Builders of small CNC machines need an open cable drag chain: a jointed channel that leads cables and small air hoses from the machine's frame to a carriage running to and fro. Loose lines snag and break at their clamps. The lines are up to 6 mm thick, and many arrive with plugs fitted, so they can't be threaded through. A technician must be able to open the chain anywhere along its length, from either face, with an ordinary screwdriver, and without loose fasteners that could drop into the machine.

The chain lies in a U. The lower run rests in a tray; nothing supports the upper run. It works dry behind the machine's guards, in oil mist. The frame and carriage already have their screw holes, and the builder supplies the screws. The chain may be bolted by its top, bottom or end.

| Item | Target or limit |
|---|---|
| Volume | 50,000 chains a year |
| Stroke | at least 1,150 mm, with the frame fixing up to 50 mm off mid-stroke |
| Clear passage | at least 22 mm high, 50 mm wide |
| Bend radius, middle of channel | at least 45 mm |
| Height over the U | at most 180 mm |
| Mass without lines | at most 1.3 kg |
| Lines carried | 1.5 kg per metre |
| Pull at the carriage | 100 N |
| Speed, acceleration | 1.5 m/s, 8 m/s² |
| Sag of the upper run | at most 10 mm below straight |
| Life | 3 million strokes |
| Surroundings | 0 to 60 °C, oil mist |
| Screw holes, each end | M5 (clearance to ISO 273); pairs at 16 mm pitch, the two pairs 70 mm apart across the chain |
| Factory cost | at most €15 |

---

**What the stroke and the lines ask for**

1. **Loads.** I size for the 100 N of pull and 1.5 kg of lines per metre asked. Accelerating chain and lines takes about 2.7 kg × 8 m/s² = 22 N; the rest covers friction and snags. Each side band takes 50 N.

2. **Radius.** The bend is a polygon, so its tightest place is the middle of a link. With pivots 46.4 mm apart and joints that fold 48.5°, the pivots lie on a radius of 23.2 / sin 24.25° = 56.5 mm, and the middle of a link at 23.2 / tan 24.25° = 51.5 mm. A radius of 75 mm would be kinder to the lines, but the U would be 2 × 75 + 40 = 190 mm high.

3. **Length.** Half the stroke (575), the offset (50), the bend (π × 56.5 = 178) and one pitch at each end of it (93) make 896 mm. That is 19.3 pitches, so there are 20 links and 21 joints, 928 mm between the end pivots.

**Links that fold one way and carry themselves**

4. **Two bands and removable bars.** Each link has two side plates and two crossbars. A one-piece U-shaped link would save pieces, but each wall would have to spring out 5.3 mm to let the pivot boss into the neighbour's bore, and it would open from one face only.

5. **Pitch.** The links are 40 mm high and their round laps have a 20 mm radius. With 0.4 mm of clearance round each lap, a 46.4 mm pitch leaves a 5.6 mm neck between them; 42 mm would leave 1.2 mm. At 70 mm and the same pivot radius, the middle of a link would come to 44.4 mm, below the limit.

6. **Material.** Plates, brackets and bars are PA6-GF30: stiff, unharmed by oil mist and mouldable to shape. Sheet steel fails on mass: one 1.5 mm plate of this outline weighs about 37 g, and 40 of them 1.47 kg.

7. **Pivot.** A 12 mm boss on the inner lap turns in the outer lap of the next plate, with 0.2 mm of play on the diameter. Under the pin's head the lap has only 3 mm of bore, so a collar lengthens it and gives 5 mm of contact. Pressure is 50 / (12 × 5) = 0.8 MPa. Both joints of a plate bear at the same depth in the band, so the pull runs straight through. A 7 mm load-bearing pin would raise the pressure to 1.4 MPa. The pin therefore only keeps the laps together.

8. **Stops.** Four blocks on the outer lap run in four pockets of the inner lap. Each pocket takes 62.4° of its 90°, which leaves solid walls between them. A fifth set would leave walls of 9.6°, about 2.3 mm at mid-radius.

9. **Sag.** The joints stop 0.1° short of straight, so the upper run arches slightly upward. At its longest it spans about 0.69 m. With 25.6 N/m of chain and lines, the moment is 25.6 × 0.69² / 8 = 1.5 N m. I rate the stops at 4 N m for both bands, because flattening the camber takes an estimated 3 N m. At 4 N m each block carries 2,000 / (4 × 13.5) = 37 N, about 3 MPa.

**Opening it without loose parts**

10. **Crossbar latch.** Each bar end drops over a hollow lug on the plate, and two spring arms hook under beads on the lug. An arm is 1.6 mm thick, 13.5 mm long to its hook and spreads 0.65 mm: 1.5 × 1.6 × 0.65 / 13.5² = 0.86% strain, which conditioned glass-filled nylon can repeat. Screws would be 88 loose pieces. A window over each lug admits a screwdriver to lever an arm aside, and the lug's ridge stands in it to hold the bands at their spacing.

11. **Bar width.** The bars are 21 mm wide, with 28 mm ends that overlap the neighbour's inner lap and help to keep the joint closed. At full fold these ends miss each other by 0.35 mm, most of which the play of bars and pivots can use up; 29 mm would collide. Moulding tolerance may take the rest, so the tolerances must be added up, and the ends narrowed if they can touch.

**Meeting the machine's screws**

12. **Brackets and passage width.** The screw rows are 70 mm apart. Each bracket needs a 1.3 mm pocket floor, 0.7 mm of clearance and the 4.5 mm radius of a washer between cable face and screw axis: 6.5 mm. That gives 70 − 13 = 57 mm between the bands. The block is 10.5 mm thick, because a 5.5 mm hole would break out of a 9 mm band. Top, bottom and end are flat, each with two 5.5 mm holes.

13. **Handed bands.** The bands are mirror images, so both build up from the fixed end in the same way. One plate turned end for end could serve both, but at a million of each hand the extra cavities are needed anyway. The price is two more bracket tools.

**Making it**

- All pieces are injection moulded; 50,000 chains need a million plates of each hand. The cost aim speaks against machining, metal pins and coating, and favours one plate shape per side, one bar and one pin.
- Side plates: the tool opens along the pivot axis, with a slide for each lug. Draft is 1°, and 0.5° on fits. The waist is cored 6.6 mm deep, which leaves a 2.4 mm skin, or 2 mm under the label recess.
- Crossbars: gated in the outer label recess; a slide at each end forms the arms. Cable-side edges are rounded 0.8 mm.
- Pins: acetal, with a blade for the slot and splits behind the barbs. The legs strain nearly 3% on entry, too much for the glass-filled nylon.
- Brackets: three slides form the undrafted bolting faces and their holes.
- Nylon pieces are conditioned in moisture before any snap is closed.
- Bought parts: none in the chain. The builder adds M5 screws and 9 mm washers.

**Putting it together**

1. Stand up a fixed bracket and nest the first plate on it from outside. The boss enters the bore before the blocks reach their pockets.
2. Press in a pin from outside. Repeat for 20 plates, then pin on the moving bracket.
3. Build the mirrored band.
4. Stand the bands parallel and press on one row of 22 bars.
5. Turn the chain over and press on the other row.

**Check against the brief**

| Target | Verdict |
|---|---|
| Volume | Not shown yet: every piece is moulded, but 130 pieces a chain make 6.5 million a year; cavities, cycle times and assembly hours have to be worked out |
| Stroke 1,150 mm | Met: 1,215 mm with the fixing 50 mm off centre, 1,315 mm centred |
| Passage 22 × 50 mm | Met: 25 × 57 mm |
| Bend radius 45 mm | Met: 51.5 mm at mid-link, 56.5 mm at the pivots |
| Height 180 mm | Met: 153 mm folded, 159 mm lying loose |
| Mass 1.3 kg | Met: 1.165 kg |
| Lines 1.5 kg/m | To be tested with the sag |
| Pull 100 N | Not met if a taut line takes it: a bar may cam off (see below). The bands are to be tested; their weak place at 100 N is the inner lap's 2.1 mm pocket floor: the boss pulls 3.9 mm outside its middle, which bends it to about 50 × 3.9 / (31 × 2.1² / 6) = 9 MPa |
| Speed, acceleration | To be tested for wear and noise |
| Sag 10 mm | To be tested; the unloaded arch is about 2 mm |
| Life | To be tested |
| 0 to 60 °C, oil mist | To be tested; both plastics suit it |
| M5 pattern | Met: 5.5 mm holes at 16 × 70 mm |
| Opening from either face | Met in layout: both rows unsnap; effort to be tested |
| Cost €15 | Not costed; served by few shapes, snaps and no metal. Material, moulding, tools and assembly must be summed before release |

**Trade-offs, and one fault to mend**

- Nylon runs dry on nylon. Wear will show as a longer pitch and more sag. Whether sag stays within 10 mm for 3 million strokes is open; if it doesn't, the plates need a self-lubricating grade.
- The camber is only 0.02 mm at the blocks, so the pocket inserts must be adjusted on the first complete chain.
- Fewer than four joints make the bend. At full fold its height changes by about 5 mm as it rolls, so the carriage should be set for at least 155 mm over the U.
- A taut line lies on the inner bars and bends tighter than 45 mm. Lines need slack.
- The screws clamp nylon, so about 0.6 N m is the estimated limit, with lock nuts or thread locker. The washers stand 0.5 mm proud of the block's side.
- A bar may cam off at an estimated 70 N. I don't accept this one: a taut line that takes the 100 N pull presses on an inner bar in the bend with 2 × 100 × sin 24.25° = 82 N. Hooks and beads need a flatter face than the present 30°.
- The gaps between links pinch fingers, so the chain must stay behind the guards.

design.py (build123d, millimetres) builds the pieces and their assembly, and ends with product, the parts list, where each made piece names the folder of its shop programs. Its other words: bodies: what moves as one, the first standing still; joins: how the copies of a body hold; joints: a tree, each at 0 in the pose drawn; after: joints that move first; holds_by: the pair that keeps a setting, or hand, or load; stops: copies that meet at the end of a range; order: each copy with the way it comes from, and how far; show: about six seconds of the product at work; stands: false if it is held, hung or bolted down; mounted: what a wall, door or bench holds; part_of: the larger machine; carries: the load of its use; yearly: how many are made in a year; spec: the ratings, loads, sizes and flows of such a product.

FILE: design.py
"""Open cable drag chain, 25 x 57 inside, 20 links between two pairs of end brackets."""
from functools import cache
from math import radians, sin, tan

from build123d import *


# Chain
LINKS = 20
PITCH = 46.4
HEIGHT = 40
INNER_WIDTH, INNER_HEIGHT = 57, 25
FOLD = 48.5  # a joint's angle at its bent stop (R56.5)
CAMBER = 0.1
BOW = 0.6  # its angle in the two runs as the loose chain lies
BEND_START, BEND_JOINTS = 11.1, 3.6  # where the U begins and how long it is, counted in joints
FLOOR_LINK = 6  # the link of the bowed lower run that lies level
DRAFT, FIT_DRAFT = 1, 0.5  # the lesser on faces that fit
CORNER_R, FACE_R = 0.6, 0.4

# Side plate: x along the chain, y toward the inside of the loop, z outward from the cable side
BAND = 9
LAP = 4.4
LAP_GAP = 0.4  # round the rim of a lap
HORN, HORN_R, HORN_TIP_R = 13.5, 2, 0.5  # the waist ends this far from each pivot
PAD_D, PAD_H = 34, 0.3
LABEL_L, LABEL_W, LABEL_X, LABEL_Y, LABEL_DEPTH = 11, 4, 2, 16, 0.4
PLAY = 0.2  # of boss, pin, barbs, lug and crossbar
END_PLAY = 0.1  # of the outer lap under the pin's head, which sits on the boss
BOSS_D, BOSS_Z, COLLAR_D, LEAD_IN = 12, 7.7, 15.6, 0.3
STOPS, STOP_ANGLE, STOP_H = 4, 14, 2.2
SECTOR_R0, SECTOR_R1, SECTOR_DEPTH, SECTOR_GAP = 9.5, 17.5, 2.3, 0.3
RIB_ANGLE, RELIEF_DEPTH = 18, 2  # coring of the outer lap
WAIST_WALL, WAIST_DEPTH = 1.7, 6.6
LUG_L, LUG_W, LUG_Y0, LUG_R = 12, 7.2, 12.6, 0.8
FOOT_L = 2.5  # the lug's wide root, which locates the bar along the chain
BEAD_W, BEAD_L, BEAD_LAND, BEAD_RAMP = 8.8, 6.5, 0.6, 1.8  # the beads on the lug's sides
HOLLOW_W, CORE_W, CORE_X, CORE_H = 3.8, 2.6, 5.9, 2.7  # coring of the lug and beside it
RIDGE_W, RIDGE_L = 6.8, 5.6
RIDGE_H, RIDGE_TAPER = 2.5, 5

# Pivot pin, with z as in the plate
HEAD_D, HEAD_GAP, DIMPLE_D, DIMPLE_DEPTH = 15, 0.3, 2.5, 0.1
HEAD_H = 1.4
SHANK_D, SLOT_W = 7, 3
TIP_D, TIP_R = 5.8, 0.5
TIP_Z, BARB = 0.1, 0.45  # the tip ends just inside the plate
STEP_D, STEP_Z = 9, 1.6  # the recess in which the barbs catch

# Crossbar: x along the chain, y across it, z outward from the cable side
BAR_L, BAR_W, BAR_H = INNER_WIDTH - PLAY, 21, (HEIGHT - INNER_HEIGHT) / 2
EAR_W, EAR_L, EAR_R, EAR_RELIEF, EAR_RELIEF_W = 28, 4.4, 3, 1.2, 4
WINDOW_W, WINDOW_L, WINDOW_Y, WINDOW_TAPER = 12.4, 5.8, 20.25, 2
PANEL_W, PANEL_L, PANEL_R = 7.5, 9.5, 1
BAR_WALL, BAR_RIB, BAR_R = 2, 3, 0.8
SEAT_W, SEAT_H, SEAT_Y = 14.2, 5.8, 9  # open to the bar's end; it begins SEAT_Y from the middle
EAR_CORE_W, EAR_CORE_H, EAR_CORE_L, EAR_CORE_X = 2, 3.5, 4, 9.6
TONGUE_W, TONGUE_L, TONGUE_T = 6.4, 7, 2.4
ARM_L, ARM_T, ARM_H, ARM_X, ARM_Z = 16.5, 1.6, 3.7, 4.3, 0.9
HOOK_L, HOOK_X, HOOK_Z, HOOK_LAND, HOOK_SLOPE = 3, 3.7, 1.7, 0.6, 30  # the tip of an arm's hook, and its face under the bead
HOOK_PRELOAD = 0.1  # the bead lies so much lower than the hook, less its draft, so that a bar is drawn tight

# End bracket, with its axes as in the plate and its lengths from the pivot
BLOCK_FROM, BLOCK_TO, BLOCK_T = 21.5, 61.5, 10.5
POCKET_L, POCKET_W, BLOCK_WALL = 33, 31, 4.5
POCKET_FLOOR = 1.3  # clears an ISO 4762 M5 head or ISO 4032 nut on its ISO 7092 washer
WEB_W = 16  # solid middle of the waist
MARK_L, MARK_W, MARK_DEPTH = 8, 16, 0.2
HOLE_D, HOLE_PITCH, HOLE_FROM_END, HOLE_SPAN = 5.5, 16, 9.5, 70  # ISO 273 clearance for M5

PIVOT = PITCH / 2
BOSS_H = BOSS_Z - LAP + SECTOR_DEPTH
HEAD_SEAT_Z = BOSS_Z - END_PLAY
BARB_Z = STEP_Z - PLAY
LUG_Y1 = INNER_HEIGHT / 2 + SEAT_H
LUG_Y = (LUG_Y0 + LUG_Y1) / 2
SEAT_L = BAR_L / 2 - SEAT_Y
HOLE_Z = (HOLE_SPAN - INNER_WIDTH) / 2
HOLE_X = BLOCK_TO - PIVOT - HOLE_FROM_END - HOLE_PITCH / 2
POCKET_X = BLOCK_TO - PIVOT - BLOCK_WALL - POCKET_L / 2


def level(z, x=0):
    """A sketch plane at height z, with its origin at x."""
    return Plane(origin=(x, 0, z))


def sectors(angle, turn, gap=0):
    """Ring sectors round a pivot, the first one centred on turn."""
    with BuildSketch() as one:
        Circle(SECTOR_R1 - gap)
        Circle(SECTOR_R0 + gap, mode=Mode.SUBTRACT)
        rays = [Vector(HEIGHT, 0).rotate(Axis.Z, turn + side * angle / 2) for side in (-1, 1)]
        Polygon((0, 0), *rays, align=None, mode=Mode.INTERSECT)
        fillet(one.vertices(), CORNER_R)
    with BuildSketch() as ring:
        with PolarLocations(0, STOPS):
            add(one.sketch)
    return ring.sketch


@cache
def cranked_plate():
    """The outer lap at +x with bore and stop blocks, the inner lap at -x with boss and pockets."""
    with BuildSketch() as waist:
        Rectangle(PITCH - 2 * HORN, HEIGHT)
        fillet(waist.vertices(), HORN_R)
        with GridLocations(PITCH, 0, 2, 1):
            Circle(HEIGHT / 2 + LAP_GAP, mode=Mode.SUBTRACT)
        fillet(waist.vertices().sort_by(lambda v: abs(v.Y))[:4], HORN_TIP_R)
    with BuildPart() as layer:
        with BuildSketch(level(BAND - LAP)):
            add(waist.sketch)
            Rectangle(PIVOT, HEIGHT, align=(Align.MIN, Align.CENTER))
            with Locations((PIVOT, 0)):
                Circle(HEIGHT / 2)
        extrude(amount=LAP)
        draft(layer.faces().sort_by(Axis.Z)[1:-1], level(BAND - LAP), DRAFT)
        fillet(layer.edges().group_by(Axis.Z)[-1], FACE_R)
    with BuildPart() as boss:
        with Locations((-PIVOT, 0, BOSS_Z - BOSS_H / 2)):
            Cone(BOSS_D / 2, BOSS_D / 2 - BOSS_H * tan(radians(FIT_DRAFT)), BOSS_H)
        chamfer(boss.faces().sort_by(Axis.Z)[-1].edges(), LEAD_IN)
    with BuildPart() as plate:
        with BuildSketch(level(LAP)):
            add(waist.sketch)
        extrude(amount=BAND - 2 * LAP)
        add(layer.part)
        add(layer.part.rotate(Axis((0, 0, BAND / 2), (0, 1, 0)), 180))

        # Outer lap: wear pad, seat of the pin's head, collar and bore, stop blocks, coring between them
        with BuildSketch(level(BAND, PIVOT)):
            Circle(PAD_D / 2)
        extrude(amount=PAD_H)
        with BuildSketch(level(HEAD_SEAT_Z, PIVOT)):
            Circle((HEAD_D + HEAD_GAP) / 2)
        extrude(amount=LAP, mode=Mode.SUBTRACT)
        with BuildSketch(level(BAND - LAP, PIVOT)):
            Circle(COLLAR_D / 2)
        extrude(amount=-STOP_H, taper=DRAFT)
        with BuildSketch(level(BAND - LAP - STOP_H, PIVOT)):
            Circle((BOSS_D + PLAY) / 2)
        extrude(amount=BAND, taper=FIT_DRAFT, mode=Mode.SUBTRACT)
        with BuildSketch(level(BAND - LAP, PIVOT)):
            add(sectors(STOP_ANGLE, 0, SECTOR_GAP))
        extrude(amount=-STOP_H, taper=DRAFT)
        with BuildSketch(level(BAND - LAP, PIVOT)):
            add(sectors(360 / STOPS - RIB_ANGLE, 180 / STOPS))
        extrude(amount=RELIEF_DEPTH, taper=DRAFT, mode=Mode.SUBTRACT)

        # Inner lap: the boss in a groove for the collar, pockets whose ends stop the blocks, step for the pin's barbs
        with BuildSketch(level(LAP, -PIVOT)):
            Circle(COLLAR_D / 2 + SECTOR_GAP)
        extrude(amount=-SECTOR_DEPTH, taper=DRAFT, mode=Mode.SUBTRACT)
        add(boss.part)
        with BuildSketch(level(LAP, -PIVOT)):
            add(sectors(STOP_ANGLE + FOLD - CAMBER, -(FOLD + CAMBER) / 2))
        extrude(amount=-SECTOR_DEPTH, taper=DRAFT, mode=Mode.SUBTRACT)
        with BuildSketch(level(0, -PIVOT)):
            Circle(STEP_D / 2)
        extrude(amount=STEP_Z, mode=Mode.SUBTRACT)
        with BuildSketch(level(STEP_Z, -PIVOT)):
            Circle((SHANK_D + PLAY) / 2)
        extrude(amount=BAND, taper=-FIT_DRAFT, mode=Mode.SUBTRACT)
    return plate.part


@cache
def lugs():
    """The two hollow lugs for the crossbars: a foot, beads for a bar's hooks, and the ridge that stands in its window."""
    under = INNER_HEIGHT / 2 + HOOK_Z - HOOK_PRELOAD
    edge = under + (BEAD_W / 2 - HOOK_X) * tan(radians(HOOK_SLOPE))
    root = under - LUG_R * tan(radians(HOOK_SLOPE))
    with BuildPart() as pair:
        for width, length in ((LUG_W, LUG_L), (SEAT_W - PLAY, FOOT_L)):
            with BuildSketch(), Locations((0, LUG_Y)):
                RectangleRounded(width, LUG_Y1 - LUG_Y0, LUG_R)
            extrude(amount=-length, taper=FIT_DRAFT)

        # The beads stop short of the ridge's far end, so that a screwdriver in the window has room between lug and arm
        with BuildSketch():
            side = [(HOOK_X - LUG_R, root), (BEAD_W / 2, edge), (BEAD_W / 2, edge + BEAD_LAND), (LUG_W / 2 - PLAY, edge + BEAD_LAND + BEAD_RAMP)]
            Polygon(*side, *((-x, y) for x, y in reversed(side)), align=None)
        extrude(amount=-BEAD_L, taper=FIT_DRAFT)
        with BuildSketch(Plane.ZX.offset(HEIGHT / 2 - RIDGE_H)):
            with Locations((WINDOW_Y - INNER_WIDTH / 2, 0)):
                Rectangle(RIDGE_L, RIDGE_W)
        extrude(amount=RIDGE_H, taper=RIDGE_TAPER)
        with BuildSketch(), Locations((0, LUG_Y)):
            RectangleRounded(HOLLOW_W, CORE_H, CORNER_R)
            with GridLocations(2 * CORE_X, 0, 2, 1):
                RectangleRounded(CORE_W, CORE_H, FACE_R)
        extrude(amount=-LUG_L, taper=-FIT_DRAFT, mode=Mode.SUBTRACT)
        mirror(about=Plane.XZ)
    return pair.part


def waist_coring(way=0):
    """Hollows in the waist, open to the cable side; in a bracket they keep clear of the pocket toward way."""
    with BuildPart() as hollows:
        with BuildSketch() as plan:
            Rectangle(PITCH - 2 * HORN, 2 * LUG_Y0)
            with GridLocations(PITCH, 0, 2, 1):
                Circle(HEIGHT / 2 + LAP_GAP + WAIST_WALL, mode=Mode.SUBTRACT)
            fillet(plan.vertices(), CORNER_R)
            with GridLocations(2 * CORE_X, 2 * LUG_Y, 2, 2):
                RectangleRounded(CORE_W, CORE_H, FACE_R)
            if way:
                Rectangle(PITCH, WEB_W, mode=Mode.SUBTRACT)
                with Locations((way * POCKET_X, 0)):
                    Rectangle(POCKET_L + 2 * WAIST_WALL, HEIGHT, mode=Mode.SUBTRACT)
            else:
                with GridLocations(0, 2 * LUG_Y, 1, 2):
                    RectangleRounded(HOLLOW_W, CORE_H, CORNER_R)
        extrude(amount=WAIST_DEPTH)
    return [hollow.draft(hollow.faces().sort_by(Axis.Z)[1:-1], Plane.XY, DRAFT) for hollow in hollows.solids()]


def make_side_plate_left():
    with BuildPart() as plate:
        add(cranked_plate())
        add(waist_coring(), mode=Mode.SUBTRACT)
        with Locations((LABEL_X, LABEL_Y, BAND)):
            Box(LABEL_L, LABEL_W, 2 * LABEL_DEPTH, mode=Mode.SUBTRACT)
        add(lugs())
    return plate.part


def pocket(way):
    """The room for screw heads and nuts in a bracket's block."""
    with BuildPart() as room:
        with BuildSketch(level(BLOCK_T, way * POCKET_X)):
            RectangleRounded(POCKET_L, POCKET_W, FACE_R)
        extrude(amount=POCKET_FLOOR - BLOCK_T)
        draft(room.faces().sort_by(Axis.Z)[1:-1], level(BLOCK_T), -FIT_DRAFT)
    return room.part


def bracket(way):
    """Half a plate that ends in a mounting block toward +x (way 1) or -x (way -1)."""
    with BuildPart() as part:
        add(cranked_plate())
        split(bisect_by=Plane.YZ, keep=Keep.BOTTOM if way > 0 else Keep.TOP)

        # Top, bottom and end of the block are bolting faces: flat, without draft
        with BuildSketch(level(0, way * ((BLOCK_FROM + BLOCK_TO) / 2 - PIVOT))):
            RectangleRounded(BLOCK_TO - BLOCK_FROM, HEIGHT, CORNER_R)
        extrude(amount=BLOCK_T)
        fillet(part.faces().sort_by(Axis.Z)[-1].edges(), FACE_R)
        add(pocket(way), mode=Mode.SUBTRACT)
        if way > 0:
            with Locations((POCKET_X, 0, POCKET_FLOOR)):
                Box(MARK_L, MARK_W, 2 * MARK_DEPTH, mode=Mode.SUBTRACT)

        # Screw holes in top, end and bottom
        with BuildSketch(Plane.ZX):
            with Locations((HOLE_Z, way * HOLE_X)), GridLocations(0, HOLE_PITCH, 1, 2):
                Circle(HOLE_D / 2)
        extrude(amount=HEIGHT, both=True, mode=Mode.SUBTRACT)
        with BuildSketch(Plane.YZ.offset(way * POCKET_X)):
            with Locations((0, HOLE_Z)), GridLocations(HOLE_PITCH, 0, 2, 1):
                Circle(HOLE_D / 2)
        extrude(amount=way * POCKET_L, mode=Mode.SUBTRACT)
        add(waist_coring(way), mode=Mode.SUBTRACT)
        add(lugs())
    return part.part


def make_side_plate_right():
    return mirror(make_side_plate_left(), Plane.XY)


def make_fixed_bracket_left():
    return bracket(1)


def make_fixed_bracket_right():
    return mirror(bracket(1), Plane.XY)


def make_moving_bracket_left():
    return bracket(-1)


def make_moving_bracket_right():
    return mirror(bracket(-1), Plane.XY)


def along(y, way):
    """A sketch plane across a crossbar, which faces along it toward way; its y is the bar's z."""
    return Plane(origin=(0, y, 0), x_dir=(-way, 0, 0), z_dir=(0, way, 0))


def seat():
    """The channel for the lug in a crossbar's +y end, less a tongue that carries the cable face on to the lug; and the ears' coring."""
    with BuildPart() as channel:
        with BuildSketch():
            RectangleRounded(SEAT_W, 2 * SEAT_H, FACE_R)
        extrude(amount=SEAT_L, taper=FIT_DRAFT)
        with BuildSketch(Plane.XY.offset(SEAT_L).reverse()):
            Rectangle(TONGUE_W, 2 * TONGUE_T)
        extrude(amount=TONGUE_L, taper=FIT_DRAFT, mode=Mode.SUBTRACT)
        with BuildSketch(), Locations((-EAR_CORE_X, BAR_H / 2), (EAR_CORE_X, BAR_H / 2)):
            RectangleRounded(EAR_CORE_W, EAR_CORE_H, CORNER_R)
        extrude(amount=EAR_CORE_L, taper=DRAFT)
    return along(BAR_L / 2, -1) * channel.part


def arms():
    """The two spring arms in that seat, sunk below the cable face; their hooks snap under the lug's beads."""
    middle = ARM_X + ARM_T / 2
    with BuildPart() as pair:
        with BuildSketch(), Locations((middle, ARM_Z + ARM_H / 2)):
            Rectangle(ARM_T, ARM_H)
        extrude(amount=ARM_L, taper=FIT_DRAFT)
        with Locations((middle, ARM_Z + ARM_H / 2, -BAR_WALL / 2)):  # the seat's end wall, for the root's fillets
            Box(2 * ARM_T, 2 * ARM_H, BAR_WALL)
        fillet(pair.edges().filter_by(Axis.Y).filter_by_position(Axis.Z, -PLAY, PLAY).sort_by(SortBy.LENGTH)[:2], FACE_R)
        split(bisect_by=Plane.XY)
        with BuildSketch(level(ARM_L - HOOK_L)):
            top = HOOK_Z + (middle - HOOK_X) * tan(radians(HOOK_SLOPE))
            Polygon((HOOK_X, HOOK_Z), (HOOK_X, HOOK_Z - HOOK_LAND), (middle, HOOK_Z - HOOK_LAND), (middle, top), align=None)
        extrude(amount=HOOK_L, taper=FIT_DRAFT)
        mirror(about=Plane.YZ)
    return along(SEAT_Y, 1) * pair.part


def make_crossbar():
    end, tray = BAR_L / 2, SEAT_W - 2 * FACE_R
    with BuildPart() as bar:
        with BuildSketch(level(BAR_H)):
            with BuildLine():
                FilletPolyline((BAR_W / 2, 0), (BAR_W / 2, end - EAR_L), (EAR_W / 2, end - EAR_L), radius=EAR_R)
                Polyline((EAR_W / 2, end - EAR_L), (EAR_W / 2, end - EAR_RELIEF), (EAR_W / 2 - EAR_RELIEF_W, end), (0, end))
                mirror(about=Plane.YZ)
                mirror(about=Plane.XZ)
            make_face()
        extrude(amount=BAR_H, dir=(0, 0, -1), taper=DRAFT)

        # Cable side: two recesses and two seats, with all their edges rounded
        with BuildSketch(), GridLocations((tray + BAR_RIB) / 2, 0, 2, 1):
            RectangleRounded((tray - BAR_RIB) / 2, 2 * (SEAT_Y - BAR_RIB), PANEL_R)
        extrude(amount=BAR_H - BAR_WALL, taper=DRAFT, mode=Mode.SUBTRACT)
        with PolarLocations(0, 2):
            add(seat(), mode=Mode.SUBTRACT)
        fillet(bar.faces().sort_by(Axis.Z)[0].edges(), BAR_R)
        with PolarLocations(0, 2):
            add(arms())

        # Outer side: windows for the ridges, label recess
        with BuildSketch(level(BAR_H)), GridLocations(0, 2 * WINDOW_Y, 1, 2):
            Rectangle(WINDOW_W, WINDOW_L)
        extrude(amount=-BAR_WALL, taper=WINDOW_TAPER, mode=Mode.SUBTRACT)
        with BuildSketch(level(BAR_H)):
            RectangleRounded(PANEL_W, PANEL_L, PANEL_R)
        extrude(amount=-LABEL_DEPTH, mode=Mode.SUBTRACT)
    return bar.part


def pin_slot():
    """The slot that leaves the pin two springy legs."""
    with BuildPart() as slot:
        with BuildSketch(level(TIP_Z)):
            Rectangle(SLOT_W, STEP_D)
        extrude(amount=BOSS_Z - TIP_Z, taper=DRAFT)
    return slot.part


def make_pivot_pin():
    with BuildPart() as barb:
        Cone(TIP_D / 2, SHANK_D / 2, BARB_Z - TIP_Z, align=(Align.CENTER, Align.CENTER, Align.MIN))
        fillet(barb.edges().sort_by(Axis.Z)[0], TIP_R)
    with BuildPart() as pin:
        with BuildSketch(level(BOSS_Z)):
            Circle(HEAD_D / 2)
        extrude(amount=HEAD_H, taper=DRAFT)
        fillet(pin.edges().sort_by(Axis.Z)[-1], CORNER_R)
        with BuildSketch(level(BOSS_Z + HEAD_H)):
            Circle(DIMPLE_D / 2)
        extrude(amount=-DIMPLE_DEPTH, mode=Mode.SUBTRACT)
        with BuildSketch(level(BARB_Z)):
            Circle(SHANK_D / 2)
        extrude(amount=BOSS_Z - BARB_Z)
        with Locations((BARB, 0, TIP_Z), (-BARB, 0, TIP_Z)):
            add(barb.part)
        add(pin_slot(), mode=Mode.SUBTRACT)
    return pin.part


def bends(start):
    """The angle of each joint when the U begins at start and the runs keep their bow."""
    return [BOW + (FOLD - BOW) * max(0, min(k + 1, start + BEND_JOINTS) - max(k, start)) for k in range(LINKS + 1)]


# A frame for the fixed end, each link and the moving end: -x leads on along the chain, +z into the loop
POSE = bends(BEND_START)
rise = sum(PITCH * sin(radians(k * BOW)) for k in range(FLOOR_LINK))
frames = [Pos(0, 0, HEIGHT / 2 + rise) * Rot(0, -FLOOR_LINK * BOW, 0) * Pos(PIVOT, 0, 0)]
for angle in POSE:
    frames.append(frames[-1] * Pos(-PIVOT, 0, 0) * Rot(0, angle, 0) * Pos(-PIVOT, 0, 0))
LEFT = Pos(0, -INNER_WIDTH / 2, 0) * Rot(90, 0, 0)
RIGHT = Pos(0, INNER_WIDTH / 2, 0) * Rot(90, 0, 0)
PINS = [LEFT * Pos(-PIVOT, 0, 0), RIGHT * Pos(-PIVOT, 0, 0) * Rot(180, 0, 0)]
BARS = [Rot(turn, 0, 0) * Pos(0, 0, INNER_HEIGHT / 2) for turn in (0, 180)]

if __name__ == "__main__":
    plate_left, plate_right = make_side_plate_left(), make_side_plate_right()
    crossbar, pin = make_crossbar(), make_pivot_pin()
    assembly = Compound(children=[
        frames[0] * LEFT * make_fixed_bracket_left(),  # Fixed bracket left-1
        frames[0] * RIGHT * make_fixed_bracket_right(),  # Fixed bracket right-1
        *[frame * LEFT * plate_left for frame in frames[1:-1]],  # Side plate left
        *[frame * RIGHT * plate_right for frame in frames[1:-1]],  # Side plate right
        frames[-1] * LEFT * make_moving_bracket_left(),  # Moving bracket left-1
        frames[-1] * RIGHT * make_moving_bracket_right(),  # Moving bracket right-1
        *[frame * place * pin for frame in frames[:-1] for place in PINS],  # Pivot pin
        *[frame * place * crossbar for frame in frames for place in BARS],  # Crossbar
    ])

SIDES = ("left", "right")
bodies = ["fixed end", *(f"link {k + 1}" for k in range(LINKS)), "moving end"]
plates = [[f"Fixed bracket {s}-1" for s in SIDES], *([f"Side plate {s}-{k + 1}" for s in SIDES] for k in range(LINKS)), [f"Moving bracket {s}-1" for s in SIDES]]
pins = [[f"Pivot pin-{2 * k + i}" for i in (1, 2)] for k in range(LINKS + 1)] + [[]]
bars = [[f"Crossbar-{2 * k + i}" for i in (1, 2)] for k in range(LINKS + 2)]


def band_steps(i, way):
    """One band: each plate is nested on the last one from outside, and pinned."""
    steps = [{"put": [plates[0][i]], "from": [0, way, 0], "travel": 30}]
    for k in range(LINKS + 1):
        steps += [{"put": [copy], "from": [0, way, 0], "travel": 30} for copy in (plates[k + 1][i], pins[k][i])]
    return steps


def roll(first, last):
    """The carriage runs, and the U rolls by half links from first to last links off its place."""
    way = 1 if last > first else -1
    poses = [bends(BEND_START + n / 2) for n in range(2 * first + way, 2 * last + way, way)]
    return [{"move": {f"joint {k + 1}": a - POSE[k] for k, a in enumerate(pose)}, "seconds": 0.2, "steady": True} for pose in poses]


NYLON = {"material": "PA6-GF30", "finish": "black plastic"}
product = {
    "name": "Open cable drag chain 25 x 57",
    "yearly": 50000,
    "pieces": {
        **{f"{kind} {side}": {"folder": f"{kind} {side}".lower().replace(" ", "_"), **NYLON} for kind in ("Side plate", "Fixed bracket", "Moving bracket") for side in SIDES},
        "Crossbar": {"folder": "crossbar", **NYLON},
        "Pivot pin": {"folder": "pivot_pin", "material": "acetal (POM)", "finish": "#ff8a24 plastic"},
    },
    "bodies": {body: plates[k] + pins[k] + bars[k] for k, body in enumerate(bodies)},
    # The snaps also open: a screwdriver in the window levers a crossbar's arms aside, and a pin is pushed out from inside with its tip pinched
    "joins": [[pin, plate, "snap"] for k in range(LINKS + 1) for pin, plate in zip(pins[k], plates[k])]
    + [[bar, plate, "snap"] for k in range(LINKS + 2) for bar in bars[k] for plate in plates[k]],
    "joints": [{"name": f"joint {k + 1}", "type": "hinge", "on": bodies[k], "moves": bodies[k + 1], "at": list((frames[k] * Pos(-PIVOT, 0, 0)).position),
                "axis": [0, 1, 0], "range": [CAMBER - angle, FOLD - angle], "holds_by": "load",
                "after": {f"joint {n + 1}": BOW - a for n, a in enumerate(POSE) if a > BOW and n != k}} for k, angle in enumerate(POSE)],
    "stops": [{"joint": f"joint {k + 1}", "at": stop - angle, "between": [plates[k + 1][0], plates[k][0]]} for k, angle in enumerate(POSE) for stop in (CAMBER, FOLD)],
    # The chain is built straight and turned over for the second row of crossbars, not in the U
    "order": [*band_steps(0, -1), *band_steps(1, 1),
              *({"put": [bars[k][i]], "path": [list(Plane(frame).z_dir * way * 10), [0, -100, 0]]} for i, way in enumerate((1, -1)) for k, frame in enumerate(frames))],
    "show": [*roll(0, -4), *roll(-4, 3), *roll(3, 0)],
    "stands": False,
    "mounted": plates[0],  # the moving brackets ride on the machine's carriage
    "part_of": "CNC machine",
    "carries": [{"on": [pair[0] for pair in bars[-7:]], "newtons": 5}],  # 1.5 kg of cable a metre in the upper run
    "spec": {
        "size": [625, INNER_WIDTH + 2 * BLOCK_T, 159],
        "grams": 1165,
        "mates": [[copy, f"M5 screws {HOLE_PITCH} x {HOLE_SPAN}"] for copy in plates[0] + plates[-1]],
        # The working pull of 100 N, on the last link of the lower run, so that it passes through the pivots to the fixed end
        "loads": [*({"on": copy, "newtons": 50, "way": [-1, 0, 0]} for copy in plates[int(BEND_START)]), {"joint": "joint 18", "newton_metres": 4}],
    },
}
